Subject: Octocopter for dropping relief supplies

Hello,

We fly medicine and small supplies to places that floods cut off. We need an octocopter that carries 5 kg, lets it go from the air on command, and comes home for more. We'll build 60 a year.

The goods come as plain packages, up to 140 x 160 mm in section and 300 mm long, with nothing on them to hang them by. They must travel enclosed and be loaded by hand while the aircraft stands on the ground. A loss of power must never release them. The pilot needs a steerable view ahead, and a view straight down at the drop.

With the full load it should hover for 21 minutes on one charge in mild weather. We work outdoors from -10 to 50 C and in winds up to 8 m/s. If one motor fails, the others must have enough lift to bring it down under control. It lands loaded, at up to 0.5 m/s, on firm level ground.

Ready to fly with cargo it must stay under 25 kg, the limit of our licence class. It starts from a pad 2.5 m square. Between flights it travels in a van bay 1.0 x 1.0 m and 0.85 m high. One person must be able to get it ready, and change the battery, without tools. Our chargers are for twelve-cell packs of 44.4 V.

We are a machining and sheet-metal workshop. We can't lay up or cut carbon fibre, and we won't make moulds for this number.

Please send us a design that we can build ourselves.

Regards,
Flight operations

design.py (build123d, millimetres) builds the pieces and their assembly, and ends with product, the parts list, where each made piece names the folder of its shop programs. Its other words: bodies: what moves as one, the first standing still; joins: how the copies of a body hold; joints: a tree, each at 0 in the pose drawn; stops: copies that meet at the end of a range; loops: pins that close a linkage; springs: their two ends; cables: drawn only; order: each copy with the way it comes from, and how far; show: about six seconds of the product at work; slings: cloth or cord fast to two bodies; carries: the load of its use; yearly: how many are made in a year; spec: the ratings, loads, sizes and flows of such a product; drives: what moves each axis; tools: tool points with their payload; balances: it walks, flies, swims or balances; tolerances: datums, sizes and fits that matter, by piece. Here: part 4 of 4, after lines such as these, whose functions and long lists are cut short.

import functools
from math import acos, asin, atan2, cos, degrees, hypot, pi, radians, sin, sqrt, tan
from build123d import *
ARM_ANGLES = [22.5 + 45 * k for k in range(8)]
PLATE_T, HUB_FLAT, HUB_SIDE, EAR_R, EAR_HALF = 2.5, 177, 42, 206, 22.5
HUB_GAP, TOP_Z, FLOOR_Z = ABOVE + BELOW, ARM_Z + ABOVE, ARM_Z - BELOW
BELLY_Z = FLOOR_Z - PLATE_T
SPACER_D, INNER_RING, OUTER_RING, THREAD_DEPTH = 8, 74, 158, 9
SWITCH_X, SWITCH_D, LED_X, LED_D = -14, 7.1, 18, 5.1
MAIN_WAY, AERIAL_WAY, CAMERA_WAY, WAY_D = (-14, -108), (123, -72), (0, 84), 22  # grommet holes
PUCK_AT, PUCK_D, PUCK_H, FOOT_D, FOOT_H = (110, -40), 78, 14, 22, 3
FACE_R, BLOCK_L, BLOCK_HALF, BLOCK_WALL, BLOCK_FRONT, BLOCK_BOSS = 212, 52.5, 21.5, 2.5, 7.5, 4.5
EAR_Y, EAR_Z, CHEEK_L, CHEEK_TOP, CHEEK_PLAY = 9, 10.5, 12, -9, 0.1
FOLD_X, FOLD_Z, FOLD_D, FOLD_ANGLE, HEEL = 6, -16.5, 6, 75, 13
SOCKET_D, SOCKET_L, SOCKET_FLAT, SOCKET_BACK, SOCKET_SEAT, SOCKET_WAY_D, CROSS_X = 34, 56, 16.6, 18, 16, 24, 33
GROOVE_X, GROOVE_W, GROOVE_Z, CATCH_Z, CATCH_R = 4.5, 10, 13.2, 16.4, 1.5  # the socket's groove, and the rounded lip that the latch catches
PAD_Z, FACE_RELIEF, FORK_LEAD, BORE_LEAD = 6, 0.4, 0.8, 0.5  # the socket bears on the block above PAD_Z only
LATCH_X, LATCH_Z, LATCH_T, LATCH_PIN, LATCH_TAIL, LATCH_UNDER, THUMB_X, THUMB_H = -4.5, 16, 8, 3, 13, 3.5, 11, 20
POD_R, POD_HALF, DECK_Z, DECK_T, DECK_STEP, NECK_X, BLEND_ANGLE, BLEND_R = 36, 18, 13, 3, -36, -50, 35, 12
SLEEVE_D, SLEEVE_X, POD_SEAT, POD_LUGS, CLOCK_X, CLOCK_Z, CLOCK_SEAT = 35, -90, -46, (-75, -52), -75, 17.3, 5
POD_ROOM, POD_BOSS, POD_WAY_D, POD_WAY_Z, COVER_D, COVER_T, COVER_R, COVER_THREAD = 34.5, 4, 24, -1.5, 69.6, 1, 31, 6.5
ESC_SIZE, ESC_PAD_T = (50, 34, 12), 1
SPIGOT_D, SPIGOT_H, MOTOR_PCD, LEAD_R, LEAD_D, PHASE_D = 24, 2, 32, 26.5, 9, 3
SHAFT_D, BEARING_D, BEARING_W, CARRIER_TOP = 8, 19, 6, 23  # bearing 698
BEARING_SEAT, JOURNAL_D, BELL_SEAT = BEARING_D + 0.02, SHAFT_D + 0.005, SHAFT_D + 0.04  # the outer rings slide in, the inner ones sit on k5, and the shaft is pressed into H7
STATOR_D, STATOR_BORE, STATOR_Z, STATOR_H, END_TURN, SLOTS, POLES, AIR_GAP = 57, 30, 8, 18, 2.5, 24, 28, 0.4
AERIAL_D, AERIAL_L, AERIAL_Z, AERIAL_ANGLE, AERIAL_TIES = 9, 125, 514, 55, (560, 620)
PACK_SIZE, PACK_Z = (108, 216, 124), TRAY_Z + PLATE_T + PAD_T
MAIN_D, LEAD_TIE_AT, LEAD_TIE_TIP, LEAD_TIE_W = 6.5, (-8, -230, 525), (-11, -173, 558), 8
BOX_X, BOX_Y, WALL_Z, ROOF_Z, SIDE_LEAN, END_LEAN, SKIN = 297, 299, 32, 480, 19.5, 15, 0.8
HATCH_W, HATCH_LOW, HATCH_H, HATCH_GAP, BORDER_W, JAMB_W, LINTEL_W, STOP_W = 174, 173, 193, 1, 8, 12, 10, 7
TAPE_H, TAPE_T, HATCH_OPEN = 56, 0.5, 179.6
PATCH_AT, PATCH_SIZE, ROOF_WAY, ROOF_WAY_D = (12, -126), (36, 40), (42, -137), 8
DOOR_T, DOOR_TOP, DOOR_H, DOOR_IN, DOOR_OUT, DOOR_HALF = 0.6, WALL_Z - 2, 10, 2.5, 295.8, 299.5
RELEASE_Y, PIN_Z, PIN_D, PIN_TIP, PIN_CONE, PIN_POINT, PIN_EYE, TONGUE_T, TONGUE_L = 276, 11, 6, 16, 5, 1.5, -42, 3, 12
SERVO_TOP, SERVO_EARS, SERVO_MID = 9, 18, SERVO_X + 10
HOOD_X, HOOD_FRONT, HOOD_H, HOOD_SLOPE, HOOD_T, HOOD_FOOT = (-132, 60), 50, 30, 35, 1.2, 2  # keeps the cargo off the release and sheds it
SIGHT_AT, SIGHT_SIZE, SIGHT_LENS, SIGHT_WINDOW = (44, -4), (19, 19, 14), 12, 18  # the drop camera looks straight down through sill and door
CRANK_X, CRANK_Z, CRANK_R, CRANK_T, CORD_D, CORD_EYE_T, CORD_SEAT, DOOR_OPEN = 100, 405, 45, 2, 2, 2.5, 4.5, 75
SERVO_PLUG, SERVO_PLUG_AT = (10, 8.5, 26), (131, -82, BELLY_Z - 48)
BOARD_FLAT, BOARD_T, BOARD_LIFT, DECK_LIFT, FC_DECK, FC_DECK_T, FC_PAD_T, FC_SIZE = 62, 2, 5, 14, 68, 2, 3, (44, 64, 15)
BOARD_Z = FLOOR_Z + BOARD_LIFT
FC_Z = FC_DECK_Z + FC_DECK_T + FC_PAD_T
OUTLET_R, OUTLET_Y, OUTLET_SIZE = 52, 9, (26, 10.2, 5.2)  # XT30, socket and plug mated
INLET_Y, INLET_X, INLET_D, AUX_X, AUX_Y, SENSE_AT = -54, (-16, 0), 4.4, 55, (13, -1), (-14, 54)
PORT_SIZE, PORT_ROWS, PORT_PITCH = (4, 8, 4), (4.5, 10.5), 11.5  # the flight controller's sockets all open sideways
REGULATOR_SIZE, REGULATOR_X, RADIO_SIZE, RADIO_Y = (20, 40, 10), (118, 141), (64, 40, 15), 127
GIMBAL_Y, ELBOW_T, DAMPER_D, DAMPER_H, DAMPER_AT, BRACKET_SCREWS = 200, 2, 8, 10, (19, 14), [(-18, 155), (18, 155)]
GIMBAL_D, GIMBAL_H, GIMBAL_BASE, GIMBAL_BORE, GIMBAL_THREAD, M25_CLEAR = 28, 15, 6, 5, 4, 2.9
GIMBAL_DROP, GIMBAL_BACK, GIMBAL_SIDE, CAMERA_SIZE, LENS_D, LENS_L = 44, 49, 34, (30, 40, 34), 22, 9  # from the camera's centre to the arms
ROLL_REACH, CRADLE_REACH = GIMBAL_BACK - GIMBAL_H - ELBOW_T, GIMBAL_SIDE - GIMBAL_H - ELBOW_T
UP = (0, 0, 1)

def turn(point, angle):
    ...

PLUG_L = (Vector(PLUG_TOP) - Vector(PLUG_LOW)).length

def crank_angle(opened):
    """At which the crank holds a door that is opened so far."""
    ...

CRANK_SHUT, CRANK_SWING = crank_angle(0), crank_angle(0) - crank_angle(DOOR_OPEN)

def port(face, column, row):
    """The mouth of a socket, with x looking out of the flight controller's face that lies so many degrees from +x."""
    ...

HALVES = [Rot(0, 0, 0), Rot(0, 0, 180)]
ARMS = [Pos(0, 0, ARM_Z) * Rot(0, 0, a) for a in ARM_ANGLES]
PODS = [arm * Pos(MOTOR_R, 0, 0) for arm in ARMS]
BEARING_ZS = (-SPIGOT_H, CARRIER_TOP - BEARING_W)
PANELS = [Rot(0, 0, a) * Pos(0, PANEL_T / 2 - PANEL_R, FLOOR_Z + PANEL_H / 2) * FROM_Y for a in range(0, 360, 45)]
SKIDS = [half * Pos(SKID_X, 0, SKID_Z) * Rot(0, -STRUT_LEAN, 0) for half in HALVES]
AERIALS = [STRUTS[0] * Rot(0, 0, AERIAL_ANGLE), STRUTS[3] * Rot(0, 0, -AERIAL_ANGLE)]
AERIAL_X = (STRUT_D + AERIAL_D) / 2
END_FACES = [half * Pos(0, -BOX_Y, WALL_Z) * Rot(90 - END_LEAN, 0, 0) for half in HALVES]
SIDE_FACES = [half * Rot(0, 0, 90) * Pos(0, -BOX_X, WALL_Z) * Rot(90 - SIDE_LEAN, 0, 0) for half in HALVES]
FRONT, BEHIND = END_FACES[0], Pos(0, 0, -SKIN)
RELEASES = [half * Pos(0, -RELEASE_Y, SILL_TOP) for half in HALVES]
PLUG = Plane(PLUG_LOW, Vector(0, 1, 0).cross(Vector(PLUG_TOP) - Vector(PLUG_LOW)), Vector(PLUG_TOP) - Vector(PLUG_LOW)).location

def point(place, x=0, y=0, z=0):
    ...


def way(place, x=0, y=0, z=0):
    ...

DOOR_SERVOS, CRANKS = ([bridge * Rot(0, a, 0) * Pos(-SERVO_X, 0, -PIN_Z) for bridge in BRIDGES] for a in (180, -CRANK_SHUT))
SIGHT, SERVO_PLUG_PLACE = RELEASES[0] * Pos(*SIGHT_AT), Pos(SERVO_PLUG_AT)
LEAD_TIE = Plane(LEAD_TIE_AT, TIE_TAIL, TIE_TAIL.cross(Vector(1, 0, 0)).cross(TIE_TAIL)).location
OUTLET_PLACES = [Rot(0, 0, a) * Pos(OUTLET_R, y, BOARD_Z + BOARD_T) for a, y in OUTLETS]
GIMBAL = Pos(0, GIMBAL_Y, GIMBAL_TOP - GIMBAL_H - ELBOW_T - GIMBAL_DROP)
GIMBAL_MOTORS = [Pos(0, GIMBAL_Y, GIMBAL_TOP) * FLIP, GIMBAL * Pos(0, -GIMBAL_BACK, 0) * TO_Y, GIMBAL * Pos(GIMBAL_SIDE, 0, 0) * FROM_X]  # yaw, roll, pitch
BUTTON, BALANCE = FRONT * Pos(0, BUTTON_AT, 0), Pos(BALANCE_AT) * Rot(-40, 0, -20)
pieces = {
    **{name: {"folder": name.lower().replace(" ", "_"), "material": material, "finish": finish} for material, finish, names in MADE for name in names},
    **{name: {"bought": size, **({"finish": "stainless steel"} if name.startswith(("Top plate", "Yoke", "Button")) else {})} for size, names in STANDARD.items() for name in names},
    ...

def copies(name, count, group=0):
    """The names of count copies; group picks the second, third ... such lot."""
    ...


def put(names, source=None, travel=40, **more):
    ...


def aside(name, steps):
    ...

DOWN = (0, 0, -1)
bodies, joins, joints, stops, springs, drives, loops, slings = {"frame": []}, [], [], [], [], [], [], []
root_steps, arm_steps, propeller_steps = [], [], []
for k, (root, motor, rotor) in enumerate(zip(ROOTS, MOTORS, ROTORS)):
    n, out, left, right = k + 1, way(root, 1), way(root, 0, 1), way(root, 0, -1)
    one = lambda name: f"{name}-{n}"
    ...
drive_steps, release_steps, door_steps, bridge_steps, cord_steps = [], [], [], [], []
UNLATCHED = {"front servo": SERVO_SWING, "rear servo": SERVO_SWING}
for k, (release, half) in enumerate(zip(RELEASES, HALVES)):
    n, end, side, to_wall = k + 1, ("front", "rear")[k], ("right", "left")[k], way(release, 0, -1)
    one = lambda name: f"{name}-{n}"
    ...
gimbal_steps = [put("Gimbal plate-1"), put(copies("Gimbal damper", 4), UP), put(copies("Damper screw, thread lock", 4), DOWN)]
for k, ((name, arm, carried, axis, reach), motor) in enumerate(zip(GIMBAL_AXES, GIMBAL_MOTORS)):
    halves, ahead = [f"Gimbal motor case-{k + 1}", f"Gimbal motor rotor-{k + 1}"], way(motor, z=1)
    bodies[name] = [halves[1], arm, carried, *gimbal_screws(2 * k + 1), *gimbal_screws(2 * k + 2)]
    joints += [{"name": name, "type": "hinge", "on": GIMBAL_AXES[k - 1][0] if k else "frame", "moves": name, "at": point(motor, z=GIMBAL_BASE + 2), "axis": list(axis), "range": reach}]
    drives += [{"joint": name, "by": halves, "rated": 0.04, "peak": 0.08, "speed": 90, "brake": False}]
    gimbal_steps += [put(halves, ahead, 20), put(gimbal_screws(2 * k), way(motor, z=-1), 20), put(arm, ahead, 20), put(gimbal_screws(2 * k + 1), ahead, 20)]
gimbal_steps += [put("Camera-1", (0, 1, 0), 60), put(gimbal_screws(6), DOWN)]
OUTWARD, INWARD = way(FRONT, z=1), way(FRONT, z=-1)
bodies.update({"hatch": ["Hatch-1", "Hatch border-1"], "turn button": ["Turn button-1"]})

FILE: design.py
joints += [
    {"name": "turn button", "type": "hinge", "on": "frame", "moves": "turn button", "at": point(BUTTON, z=SKIN), "axis": OUTWARD, "holds_by": ["Friction washer-1", "Turn button-1"]},
    {"name": "hatch", "type": "hinge", "on": "frame", "moves": "hatch", "at": point(FRONT, 0, HATCH_LOW - HATCH_GAP / 2, TAPE_T), "axis": [1, 0, 0], "range": [0, HATCH_OPEN],
     "after": {"turn button": 90}, "flexes": "Hinge tape-1", "holds_by": "hand"}]
stops += [{"joint": "hatch", "at": 0, "between": ["Hatch-1", "Hatch stop-1"]}, {"joint": "hatch", "at": HATCH_OPEN, "between": ["Hatch border-1", "End hem strip-1"]}]

WALLS = ["Front wall-1", "Side wall-1", "Rear wall-1", "Side wall-2"]
joins += [[a, b, "glue"] for a, b in [
    *zip(copies("Sill tape", 4), ["End sill-1", "Side sill-1", "End sill-2", "Side sill-2"]), *zip(copies("Sill tape", 4), WALLS),
    *zip(["End hem strip-1", "Side hem strip-1", "End hem strip-2", "Side hem strip-2"], WALLS),
    *((strip, piece) for strip, wall in zip(["End eaves strip-1", "Side eaves strip-1", "End eaves strip-2", "Side eaves strip-2"], WALLS) for piece in (wall, "Roof-1")),
    *((strip, WALLS[w]) for strip, pair in zip(copies("Corner strip", 4), [(0, 1), (0, 3), (2, 3), (2, 1)]) for w in pair),
    *((name, piece) for name in copies("Roof rail", 2) for piece in WALLS[1::2]),
    *((name, "Front wall-1") for name in ("Hatch stop-1", "Hinge tape-1", "Lintel strip-1", *copies("Jamb strip", 2))),
    ("Hinge tape-1", "Hatch-1"), ("Hatch border-1", "Hatch-1"), ("Lead patch-1", "Roof-1"), ("Battery pad-1", "Battery tray-1"),
    ("Damping pad-1", "Controller deck-1"), ("Flight controller-1", "Damping pad-1"), ("Status LED-1", "Front panel-1"),
    *((name, "Bottom plate-1") for name in (*copies("Controller regulator", 2), "Servo regulator-1", "Radio regulator-1", "Radio-1")),
    *((name, "Top plate-1") for name in copies("Warning label", 8)),
    *((name, f"Skid-{k + 1}") for k in range(2) for name in copies("Skid sleeve", 2, k) + copies("Skid cap", 2, k))]]
joins += [[name, piece, "tie"] for k, leg in enumerate(["Strut-1", "Strut-4"]) for name in copies("Cable tie", 2, k) for piece in (leg, f"Aerial-{k + 1}")]
joins += [[name, "Battery pack-1", "tie"] for name in (*copies("Cross strap", 2), "Long strap-1")]
joins += [["Long strap-1", "Battery tray-1", "tie"]]  # the straps close by hook and loop

corner_screws = lambda first, *corners: [f"Corner screw-{4 * c + first + j}" for c in corners for j in range(2)]
box_steps = [
    aside("front wall", [put("Front wall-1"), put("Hatch stop-1", INWARD), put("Hatch-1", OUTWARD), put("Hinge tape-1", OUTWARD), put("Hatch border-1", OUTWARD),
                         put("Lintel strip-1", OUTWARD), put(copies("Jamb strip", 2), OUTWARD), put("Turn button-1", OUTWARD), put("Friction washer-1", OUTWARD),
                         put("Button washer-1", OUTWARD), put("Button screw-1", OUTWARD), put("Button washer-2", INWARD), put("Button nut-1", INWARD)]),
    aside("roof", [put("Roof rail-1"), *bridge_steps, put(copies("Bridge screw", 4), (0, 1, 0)), put("Roof rail-2", (0, -1, 0)), put(copies("Bridge screw", 4, 1), (0, -1, 0)),
                   put("Roof-1", UP), put(copies("Box hanger", 4), UP), put(copies("Lower hanger screw, nylon patch", 4), DOWN, 60), put("Lead patch-1", UP)]),
    aside("box", [
        put("End sill-1"), put(["Hinge block right-2", "Hinge block left-2"], UP), put(corner_screws(1, 2, 3), DOWN),
        put("Side sill-1", (1, 0, -1)), put("Side sill-2", (-1, 0, -1)), put(corner_screws(3, 2, 3), DOWN),
        put(["Hinge block right-1", "Hinge block left-1"], (0, 1, 0), 60), put(corner_screws(3, 0, 1), DOWN), put("End sill-2", DOWN), put(corner_screws(1, 0, 1), DOWN),
        *drive_steps, put("Drop camera-1", path=[[0, 0, 3.5], [0, 20, 40]]), put(copies("Drop camera screw, nylon patch", 2), DOWN), *door_steps, *release_steps,
        *(put(name, way(face, z=1)) for name, face in zip(copies("Sill tape", 4), (face for pair in zip(END_FACES, SIDE_FACES) for face in pair))),
        put("Side wall-1", way(SIDE_FACES[0], z=1)), put("@roof", (-1, 0, 0), 320), put("Side wall-2", way(SIDE_FACES[1], z=1)),
        *cord_steps, put("Rear wall-1", way(END_FACES[1], z=1)), put("@front wall", OUTWARD),
        *(put(name, (sx, sy, 0.6)) for name, (sx, sy) in zip(copies("Corner strip", 4), [(1, -1), (-1, -1), (-1, 1), (1, 1)])),
        put(copies("End eaves strip", 2), UP), put(copies("Side eaves strip", 2), UP),
        *(put(f"{name} hem strip-{k + 1}", way(face, z=1)) for name, faces in (("End", END_FACES), ("Side", SIDE_FACES)) for k, face in enumerate(faces)),
        *(put(copies("Floor rivet", 8, k), way(face, z=1)) for k, face in enumerate(face for pair in zip(END_FACES, SIDE_FACES) for face in pair))])]

gear_steps = []
for k, skid_place in enumerate(SKIDS):
    lower, outside, inside = way(skid_place, z=-1), way(skid_place, 1), way(skid_place, -1)
    bolts, nuts = copies("Tee bolt", 4, k), copies("Tee nut", 4, k)
    gear_steps += [
        aside(f"skid {k + 1}", [put(f"Skid-{k + 1}"), *(put(name, way(skid_place, 0, s), 250) for name, s in zip(copies("Skid tee", 2, k), (-1, 1))),
                                put(bolts[0::2], inside), put(nuts[0::2], outside),
                                *(put(name, way(skid_place, 0, s), 220) for piece in ("Skid sleeve", "Skid cap") for name, s in zip(copies(piece, 2, k), (1, -1)))]),
        put(copies("Strut", 2, k), lower, 60), put(f"@skid {k + 1}", lower, 60), put(bolts[1::2], inside), put(nuts[1::2], outside)]
for k, (s, struts) in enumerate([(-1, (0, 3)), (1, (1, 2))]):
    gear_steps += [put(f"Strut tie-{k + 1}", (0, s, 0), 150), put([c for j in struts for c in copies("Tie bolt", 2, j)], (0, s, 0), 150),
                   put([c for j in struts for c in copies("Tie nut", 2, j)], (0, -s, 0), 12)]

order = [
    put("Bottom plate-1"), put(copies("Grommet", 4), UP), *root_steps, put(copies("Hub spacer", 12), UP, 60),
    put(copies("Bottom plate screw, thread lock", 44), DOWN), put(copies("Strut block", 4), DOWN), put(copies("Strut block screw, thread lock", 8), UP, 70),
    put("Gimbal bracket-1", DOWN), put(copies("Bracket screw", 2), UP, 70), put(copies("Bracket nut", 2), DOWN),
    put(copies("Board spacer", 4), UP, 70), aside("board", [put("Power board-1"), put(copies("Arm plug", 8), UP)]), put("@board", UP, 70),
    put(copies("Deck spacer", 4), UP, 70), put("Controller deck-1", UP, 70), put(copies("Stack screw", 4), UP, 70), put(copies("Stack nut", 4), DOWN),
    put("Damping pad-1", UP), put("Flight controller-1", UP), put([*copies("Controller regulator", 2), "Servo regulator-1", "Radio regulator-1", "Radio-1"], UP, 70),
    aside("front panel", [put("Front panel-1"), put("Arming switch-1", (0, 1, 0)), put("Switch nut-1", (0, -1, 0)), put("Status LED-1", (0, 1, 0))]), put("@front panel", UP, 70), put(copies("Side panel", 7), UP, 70),
    *gear_steps, put(copies("Tray post", 4), DOWN, 30), put(copies("Upper post screw, thread lock", 4), UP, 70), *arm_steps,
    aside("top", [put("Top plate-1"), put(copies("Warning label", 8), UP), put(copies("Puck foot", 2), UP), put(copies("GNSS puck", 2), UP), put(copies("Puck screw, nylon patch", 2), DOWN)]),
    put("@top", UP), put(copies("Top plate screw, thread lock", 44), UP),
    *(put(f"Aerial-{k + 1}", way(place, 1), 30) for k, place in enumerate(AERIALS)), put(copies("Cable tie", 4), in_place="tied"),
    aside("tray", [put("Battery tray-1"), put("Battery pad-1", UP)]), put("@tray", DOWN), put(copies("Lower post screw, thread lock", 4), DOWN),
    *box_steps, put("@box", (0, -1, 0), 700), put(copies("Upper hanger screw, thread lock", 4), UP), put("Servo plug-1", (1, 0, 0), 60),
    put("Battery pack-1", (0, -1, 0), 320), put(copies("Cross strap", 2), in_place="tied"), put("Long strap-1", in_place="tied"),
    put(["Main plug-1", "Balance plug-1"], (0, -1, 0), 120), put("Lead tie-1", in_place="tied"),
    aside("gimbal", gimbal_steps), put("@gimbal", (0, 1, 0), 150), put(copies("Damper screw, thread lock", 4, 1), UP, 70), *propeller_steps]


def at(spot, heading=None, place=Location(), body="frame"):
    return body, Vector(point(place, *spot)), heading and Vector(way(place, *heading))


def cable(d, colour, *spots):
    """Where a spot has no heading, the cable runs on smoothly from the one before to the one after."""
    ways = [heading or (p - spots[k - 1][1]).normalized() + (spots[k + 1][1] - p).normalized() for k, (_, p, heading) in enumerate(spots)]
    return {"d": d, "finish": f"{colour} rubber", "through": [[body, list(p), [round(v, 4) for v in w.normalized()]] for (body, p, _), w in zip(spots, ways)]}


def three_cores(d, colours, *spots):
    """Return, supply and signal, side by side along one way."""
    sides = [Vector(side) * d / 2 for side in ((1, -1, 0), (0, 1, -1), (-1, 0, 1))]
    return [cable(d, colour, *((body, p + side, heading) for body, p, heading in spots)) for colour, side in zip(colours, sides)]


GIMBAL_CORES, SERVO_CORES = ("black", "red", "grey"), ("#5a3a22", "red", "#d9822b")
ALONG, BACK, REARWARD, FORWARD = (1, 0, 0), (-1, 0, 0), (0, 1, 0), (0, -1, 0)
BOARD_TOP, PORT_Z, REGULATOR_TOP, RADIO_TOP = BOARD_Z + BOARD_T, FC_Z + 7, FLOOR_Z + REGULATOR_SIZE[2], FLOOR_Z + RADIO_SIZE[2]
PACK_END, ESC_END, ESC_TOP = PACK_SIZE[1] / 2, ESC_SIZE[0] / 2, COVER_T + ESC_PAD_T + ESC_SIZE[2] - POD_HALF
POLES_RED_BLACK = [(-1, "red"), (1, "black")]


def plugged(face, column, row, sense=1):
    """A lead's straight end in a socket of the flight controller: leaving it (1) or coming to it (-1)."""
    return [at((x, 0, 0), (sense, 0, 0), Pos(0, 0, FC_Z) * port(face, column, row)) for x in (-PORT_SIZE[0], 4)][::sense]


def arm_cables(k):
    """14 AWG pair and signal pair from the hub through fold and tube to the speed controller, and its three phases to the stator.
    They lie in waves in the tube, which give the 13 mm that the fold draws."""
    arm, pod, body, s = ARMS[k], PODS[k], f"arm {k + 1}", (-1) ** k
    run = lambda y, z, end_y: [at((FACE_R - BLOCK_L, y + 3 * s, z - 3), None, arm), at((FACE_R - 12, y, z), ALONG, arm), at((FACE_R + CROSS_X, y, z + 1), ALONG, arm, body),
                               *(at((FACE_R + CROSS_X + 61 * j, y, z + 1 + 14 * (j % 2)), ALONG, arm, body) for j in range(1, 8)),
                               at((POD_SEAT - 20, y, z + 1), ALONG, pod, body), at((-ESC_END, end_y, z - 4), ALONG, pod, body)]
    sx, sy = (1 if v > 0 else -1 for v in turn((1, 0), ARM_ANGLES[k]))
    output = plugged(90 - 90 * sx, 2 * sx * sy, 1) if k % 4 in (0, 3) else plugged(180 - 90 * sy, -sx * sy, 1)
    return [*(cable(3.5, colour, at((OUTLET_SIZE[0], 2.5 * i, OUTLET_SIZE[2] / 2), ALONG, OUTLET_PLACES[k]), at((112, 22 * s + 2.5 * i, -9), None, arm), *run(3.2 * i, -7, 4 * i)) for i, colour in POLES_RED_BLACK),
            cable(2, "white", *output, at((INNER_RING, 9 * s, 9), None, arm), at((120, 8 * s, 2), None, arm), *run(0, -5, 0)),
            *(cable(PHASE_D, "black", at((x - ESC_END + 2, y, ESC_TOP), UP, pod, body), at((x - LEAD_R, y, DECK_Z - DECK_T), UP, pod, body), at((x - LEAD_R + 0.5, y, DECK_Z + STATOR_Z - END_TURN), UP, pod, body))
              for x, y in (turn((PHASE_D / sqrt(3), 0), a) for a in (0, 120, 240)))]


def regulator_feed(s, k):
    """The pair from a fused outlet of the board to the inner (0) or outer (1) regulator on one side."""
    x = REGULATOR_X[k]
    return [cable(2, colour, at((s * AUX_X, y, BOARD_TOP), UP), at((s * (AUX_X + x) / 2, y, FC_Z + 2 + 2 * k), (s, 0, 0)), at((s * x, y, REGULATOR_TOP), DOWN))
            for i, colour in POLES_RED_BLACK for y in [AUX_Y[k] + 1.25 * i * s]]


def down_to_box(dx, dy):
    """From the plug under the hub along the front right strut and over the roof into the box, clear of the pack's way out."""
    return [at((dx, dy, 0), DOWN, SERVO_PLUG_PLACE), *(at((x + dx, y + dy, z)) for x, y, z in [(131, -94, 595), (135, -98, 550), (137, -96, 508), (120, -110, 487), (85, -130, 485), (56, -137, 490)]),
            at((ROOF_WAY[0] + dx, ROOF_WAY[1] + dy, ROOF_Z - 1), DOWN)]


def down_to_plug(dx, dy):
    return [at((AERIAL_WAY[0] + 2 + dx, AERIAL_WAY[1] - 3.5 + dy, FLOOR_Z + 2), DOWN), at((dx, dy, SERVO_PLUG[2]), DOWN, SERVO_PLUG_PLACE)]


def along_corner(half, side, heights):
    """In the corner between a half's front wall and the side wall on its right (1) or left (-1)."""
    return [at((side * (BOX_X - 16 - (z - WALL_Z) * tan(radians(SIDE_LEAN))), 16 - BOX_Y + (z - WALL_Z) * tan(radians(END_LEAN)), z), None, half) for z in heights]


def servo_socket(place, row, sense=1):
    """A lead's straight end in a servo's case: leaving it (1) or coming to it (-1)."""
    return [at((SERVO_MID - 20 - x, 43.5, PIN_Z + 6 * row), (-sense, 0, 0), place) for x in (0, 6)][::sense]


def servo_bus():
    """Return, supply and data to the right door servo, on to the left one, and from each down a corner and along a sill to a release servo."""
    right, left = DOOR_SERVOS
    runs = [[*down_to_box(1, -1.5), *(at(p) for p in [(52, -122, 460), (66, -70, 452), (66, 16, 448), (90, 54, 438), (124, 52, 424)]), *servo_socket(right, -1, -1)],
            [*servo_socket(right, 0), *(at(p) for p in [(128, 56, 414), (100, 64, 444), (0, 50, 455), (-62, -20, 450), (-92, -52, 440), (-124, -52, 424)]), *servo_socket(left, -1, -1)]]
    for servo, half, release in zip(DOOR_SERVOS, HALVES[::-1], RELEASES[::-1]):
        runs += [[*servo_socket(servo, 1), at((-148, -90, 400), None, half), *along_corner(half, -1, (370, 240, 110)),
                  *(at(p, None, release) for p in [(-225, 0, 14), (-170, 4, 4), (HOOD_X[0], 5, 4), (-122, 18, 6), (-123, 40, PIN_Z)]), *servo_socket(release, 0, -1)]]
    return [core for run in runs for core in three_cores(1.6, SERVO_CORES, *run)]


def gimbal_feed(i, colour):
    """One core from the radio regulator, over the radio and down through the nose grommet."""
    z = PORT_Z + 4 + i
    return cable(1.8, colour, at((REGULATOR_X[1] + 3 * i, 10, REGULATOR_TOP), UP), *(at((*turn((128, 0), a), z)) for a in (20, 45, 66)), at((14, 104, z + 2)),
                 at((CAMERA_WAY[0] + 4 + i, CAMERA_WAY[1] - 3, FLOOR_Z + 2), DOWN), at((4 + i, CAMERA_WAY[1] + 10, BELLY_Z - 5.5), REARWARD),
                 at((3, GIMBAL_D / 2 - 0.3, GIMBAL_BASE / 2 - i), FORWARD, GIMBAL_MOTORS[0]))


# Rails
#   44.4 V (50.4 V charged), 70 A in loaded hover (22 minutes on 85% of 30 Ah), held to 150 A by the flight controller:
#     one 12S pack with its 150 A fuse, then 8 AWG through the 150 A main plug to the board's shunt; pulling the plug cuts everything
#   44.4 V, 25 A at the peak, eight times: a 30 A fuse and an XT30 outlet on the board, 14 AWG to the 80 V 60 A speed controller in each pod.
#     It is set to draw 25 A at most, and steps the voltage down: the motor's peak of 35 A flows only in its bridge and the 2 mm2 phase leads
#   5 V 3 A, twice: fused outlets and the two controller regulators, for flight controller, pucks, arming switch and status LED
#   6 V 10 A: fused outlet and servo regulator, by 18 AWG through the servo plug to four servos (2.5 A each stalled)
#   12 V 2 A: fused outlet and radio regulator, for radio and drop camera, and by a pair of its own for gimbal and camera
# Each motor: three phases from its speed controller, which senses by back-EMF and takes its throttle from outputs 1 to 8 by the white pair
# Servos: one serial bus from the flight controller, on which each reports its angle; the leads' tape along strut and box is not drawn
# The pins carry the cargo and stay shut without power. For a drop both cranks slacken their cords, and then the pins are drawn.
#   The cranks lift the empty doors again and run on into their overtravel. The pins go home only when both door servos report that they are there; then the cranks ease back
# Pucks: two serial ports. Radio: the third, and a coaxial lead to each aerial. Pack voltage and current: the board's sense plug to the power port
# Gimbal: control and video in one lead from the radio; with the supply it goes through each motor's driver and slip ring to the camera
# Drop camera: supply, return and video in one lead from the radio's second input, through the servo plug
# Arming switch: the safety input, which stops all eight throttle outputs; so does the radio's motor cut
cables = [
    *(cable(MAIN_D, colour, at((x, INLET_Y, BOARD_TOP), UP), at(((x + MAIN_WAY[0] + 3.5 * i) / 2, (INLET_Y + MAIN_WAY[1]) / 2, TOP_Z - 11), (MAIN_WAY[0] + 3.5 * i - x, MAIN_WAY[1] - INLET_Y, 0)),
            at((MAIN_WAY[0] + 3.5 * i, MAIN_WAY[1] - 1, FLOOR_Z + 2), DOWN), at((4.5 * i - 21, -130, 640)), at((5 * i, 0, PLUG_L), DOWN, PLUG)) for x, i, colour in zip(INLET_X, (-1, 1), ("black", "red"))),
    *(cable(MAIN_D, colour, at((-5 * i, 0, 0), DOWN, PLUG), at((-i * MAIN_D / 2, 0, 0), UP, LEAD_TIE), at((33 + 3 * i, -184 - i, 536 - 2 * i)), at((50 + 2 * i, -140, 570 - 4 * i)),
            at((44, -PACK_END, 580 - 5 * i), REARWARD)) for i, colour in POLES_RED_BLACK),
    cable(4, "black", at((-42, -PACK_END, PACK_Z + 0.75 * PACK_SIZE[2]), FORWARD), at((-52, -140, 580)), at((0, 0, 22), DOWN, BALANCE)),
    *(lead for k in range(8) for lead in arm_cables(k)),
    *(lead for s in (-1, 1) for k in range(2) for lead in regulator_feed(s, k)),
    *(cable(2.5, "red", at((-x, y, REGULATOR_TOP), UP), at((24 - x, y * 0.7, FC_Z + PORT_ROWS[row] + 2), ALONG), *plugged(180, 0, row, -1)) for row, (x, y) in enumerate(zip(REGULATOR_X, (-12, 10)))),
    cable(2.5, "red", at((REGULATOR_X[1], 14, REGULATOR_TOP), UP), at((*turn((128, 0), 20), PORT_Z)), at((*turn((128, 0), 45), PORT_Z)), at((*turn((128, 0), 66), PORT_Z)), at((22, RADIO_Y, RADIO_TOP), DOWN)),
    cable(3, "black", *plugged(90, 0, 1), at((5, RADIO_Y - 36, PORT_Z), REARWARD), at((5, RADIO_Y - 12, RADIO_TOP), DOWN)),
    cable(2, "black", at((*SENSE_AT, BOARD_TOP), UP), at((SENSE_AT[0], SENSE_AT[1] - 1, FC_Z - 6)), *plugged(90, 1, 0, -1)),
    *(cable(3, "black", at((s * PUCK_AT[0], PUCK_AT[1] + PUCK_D / 2 + 6, TOP_Z + PLATE_T + FOOT_H + 5.5), REARWARD), at((s * 102, 34, TOP_Z + 5)), at((s * 86, 58, TOP_Z + 5)),
            at((s * 66, 62, TOP_Z - 2)), at((s * 50, 38, TOP_Z - 6)), *plugged(90 - 90 * s, s, 1, -1)) for s in (-1, 1)),
    *(cable(2, "black", at((s * 14, RADIO_Y + 14, RADIO_TOP + 3), UP), *(at((s * x, y, PORT_Z + 4)) for x, y in (turn((146, 0), a) for a in (70, 45, 15, -15))),
            *(at((s * AERIAL_WAY[0], AERIAL_WAY[1], z), DOWN) for z in (FLOOR_Z + 6, BELLY_Z - 6)), at((AERIAL_X, 0, AERIAL_Z + AERIAL_L), DOWN, place)) for s, place in zip((1, -1), AERIALS)),
    cable(2, "black", at((SWITCH_X, 0, -15), DOWN, PANELS[0]), at((-28, -108, FC_Z)), at((-22, -64, FC_Z + 4)), *plugged(270, -1, 0, -1)),
    cable(2, "black", at((LED_X, 0, -5), DOWN, PANELS[0]), at((17, -68, FC_Z + 4)), *plugged(270, 1, 0, -1)),
    *(cable(1.6, colour, at((REGULATOR_X[0] + 2 * i, -14, REGULATOR_TOP), UP), at((REGULATOR_X[0] + 3 + 2 * i, -44, REGULATOR_TOP + 14), FORWARD), *down_to_plug(i + 1, -1))
      for i, colour in zip((-1, 1), SERVO_CORES)),
    cable(1.6, SERVO_CORES[2], *plugged(0, -1, 0), at((84, -26, FC_Z + 2)), at((116, -62, FC_Z - 4)), *down_to_plug(1, 1)),
    *servo_bus(),
    cable(2.5, "black", at((24, RADIO_Y + 8, RADIO_TOP), UP), *(at((*turn((137, 0), a), PORT_Z + 7)) for a in (66, 45, 15, -15)), *down_to_plug(-3, 0)),
    cable(2.5, "black", *down_to_box(-1, 1.5), at((56, -146, 462)), at((110, -170, 450)), *along_corner(HALVES[0], 1, (400, 250, 110)),
          *(at(p, None, RELEASES[0]) for p in [(225, 0, 14), (110, 4, 4)]), at((HOOD_X[1], 4, 4), BACK, RELEASES[0]), at((SIGHT_SIZE[0] / 2, 8, 4), BACK, SIGHT)),
    *(gimbal_feed(i, colour) for i, colour in POLES_RED_BLACK),
    cable(3, "black", at((-6, RADIO_Y - 14, RADIO_TOP), UP), at((-3, 96, RADIO_TOP + 14), FORWARD), at((0, CAMERA_WAY[1] - 5, FLOOR_Z + 3), DOWN),
          at((0, CAMERA_WAY[1] + 9, BELLY_Z - 5.5), REARWARD), at((0, GIMBAL_D / 2, GIMBAL_BASE / 2), FORWARD, GIMBAL_MOTORS[0])),
    *three_cores(1, GIMBAL_CORES, *(at(p, heading, GIMBAL, "gimbal yaw") for p, heading in [((0, 0, GIMBAL_DROP + ELBOW_T), DOWN), ((0, -10, GIMBAL_DROP - 9), FORWARD),
          ((0, 14 - GIMBAL_BACK, GIMBAL_DROP - 10), FORWARD), ((0, GIMBAL_BASE / 2 - GIMBAL_BACK, GIMBAL_D / 2), DOWN)])),
    *three_cores(1, GIMBAL_CORES, *(at(p, heading, GIMBAL, "gimbal roll") for p, heading in [((0, -ROLL_REACH - 6, GIMBAL_D / 2), UP), ((13, -ROLL_REACH - 5, 26), ALONG),
          ((GIMBAL_SIDE - 3, -16, 26), REARWARD), ((GIMBAL_SIDE - 3, 0, GIMBAL_D / 2), DOWN)])),
    *three_cores(1, GIMBAL_CORES, *(at((x, 0, 0), BACK, GIMBAL, "gimbal pitch") for x in (GIMBAL_SIDE - GIMBAL_H, CAMERA_SIZE[0] / 2)))]

SPIN = lambda turns: {f"rotor {k + 1}": turns * 360 * (1 if k % 2 else -1) for k in range(8)}
DOORS = lambda opened, swing: {f"{side} door{part}": value for side in ("right", "left") for part, value in (("", opened), (" servo", swing))}
product = {
    "name": "Octocopter payload dropping drone",
    "yearly": 60,
    "pieces": pieces,
    "bodies": bodies,
    "joins": joins,
    "joints": joints,
    "stops": stops,
    "loops": loops,
    "slings": slings,
    "springs": springs,
    "drives": drives,
    "tools": [{"on": "Floor door-1", "at": [DOOR_IN + 1, 0, DOOR_TOP], "payload_kg": 5}],
    "balances": True,
    "cables": cables,
    "order": order,
    "show": [
        {"move": {"turn button": 90}, "seconds": 0.3}, {"move": {"hatch": 120}, "seconds": 0.6}, {"move": {"hatch": 0}, "seconds": 0.5}, {"move": {"turn button": 0}, "seconds": 0.3},
        {"move": {**SPIN(3), "gimbal yaw": 45, "gimbal roll": 15, "gimbal pitch": -30}, "seconds": 1.5, "steady": True},
        {"move": {**SPIN(4), "gimbal yaw": 0, "gimbal roll": 0, "gimbal pitch": -75, **DOORS(0, CRANK_SWING)}, "seconds": 0.5, "steady": True},
        {"move": {**SPIN(5), **UNLATCHED}, "seconds": 0.5, "steady": True},
        {"move": {**SPIN(6), **DOORS(DOOR_OPEN, CRANK_SWING)}, "seconds": 0.5, "steady": True},
        *({"move": {**SPIN(6.5 + k / 2), **DOORS(opened, CRANK_SHUT - crank_angle(opened))}, "seconds": 0.25, "steady": True} for k, opened in enumerate((55, 30, 15, 0))),
        {"move": {**SPIN(9), "front servo": 0, "rear servo": 0}, "seconds": 0.5, "steady": True}],
    "carries": [{"on": copies("Floor door", 2), "newtons": 50}],
    "tolerances": {
        "Stator carrier": {"features": [{"at": [0, 0, z + BEARING_W / 2], "d": BEARING_SEAT, "size": [-0.008, 0.008]} for z in BEARING_ZS]},
        # The five sizes that set how deep the latch's wedge sinks
        "Root block": {"datums": [[0, 14, PAD_Z + 2]], "features": [{"at": [x, y, z], "d": d, "position": 0.06} for x, y, z, d in [(FOLD_X, BLOCK_HALF - 2, FOLD_Z, FOLD_D), (LATCH_X, EAR_Y - 2, LATCH_Z, LATCH_PIN)]]},
        "Arm socket": {"datums": [[0, 0, GROOVE_Z + 1]], "features": [{"at": [FOLD_X, 0, FOLD_Z], "d": FOLD_D, "position": 0.06}, {"at": [GROOVE_X, 0, CATCH_Z - 1], "place": 0.03}]},
        "Arm latch": {"features": [{"at": [GROOVE_X - LATCH_X, CATCH_Z - LATCH_Z, 0], "place": 0.03}]}},
    "spec": {"grams": 16300, "volts": 44.4, "watts": 3100, "run_hours": 0.35, "celsius": [-10, 50], "use": "outdoor", "rpm": 4000},
}
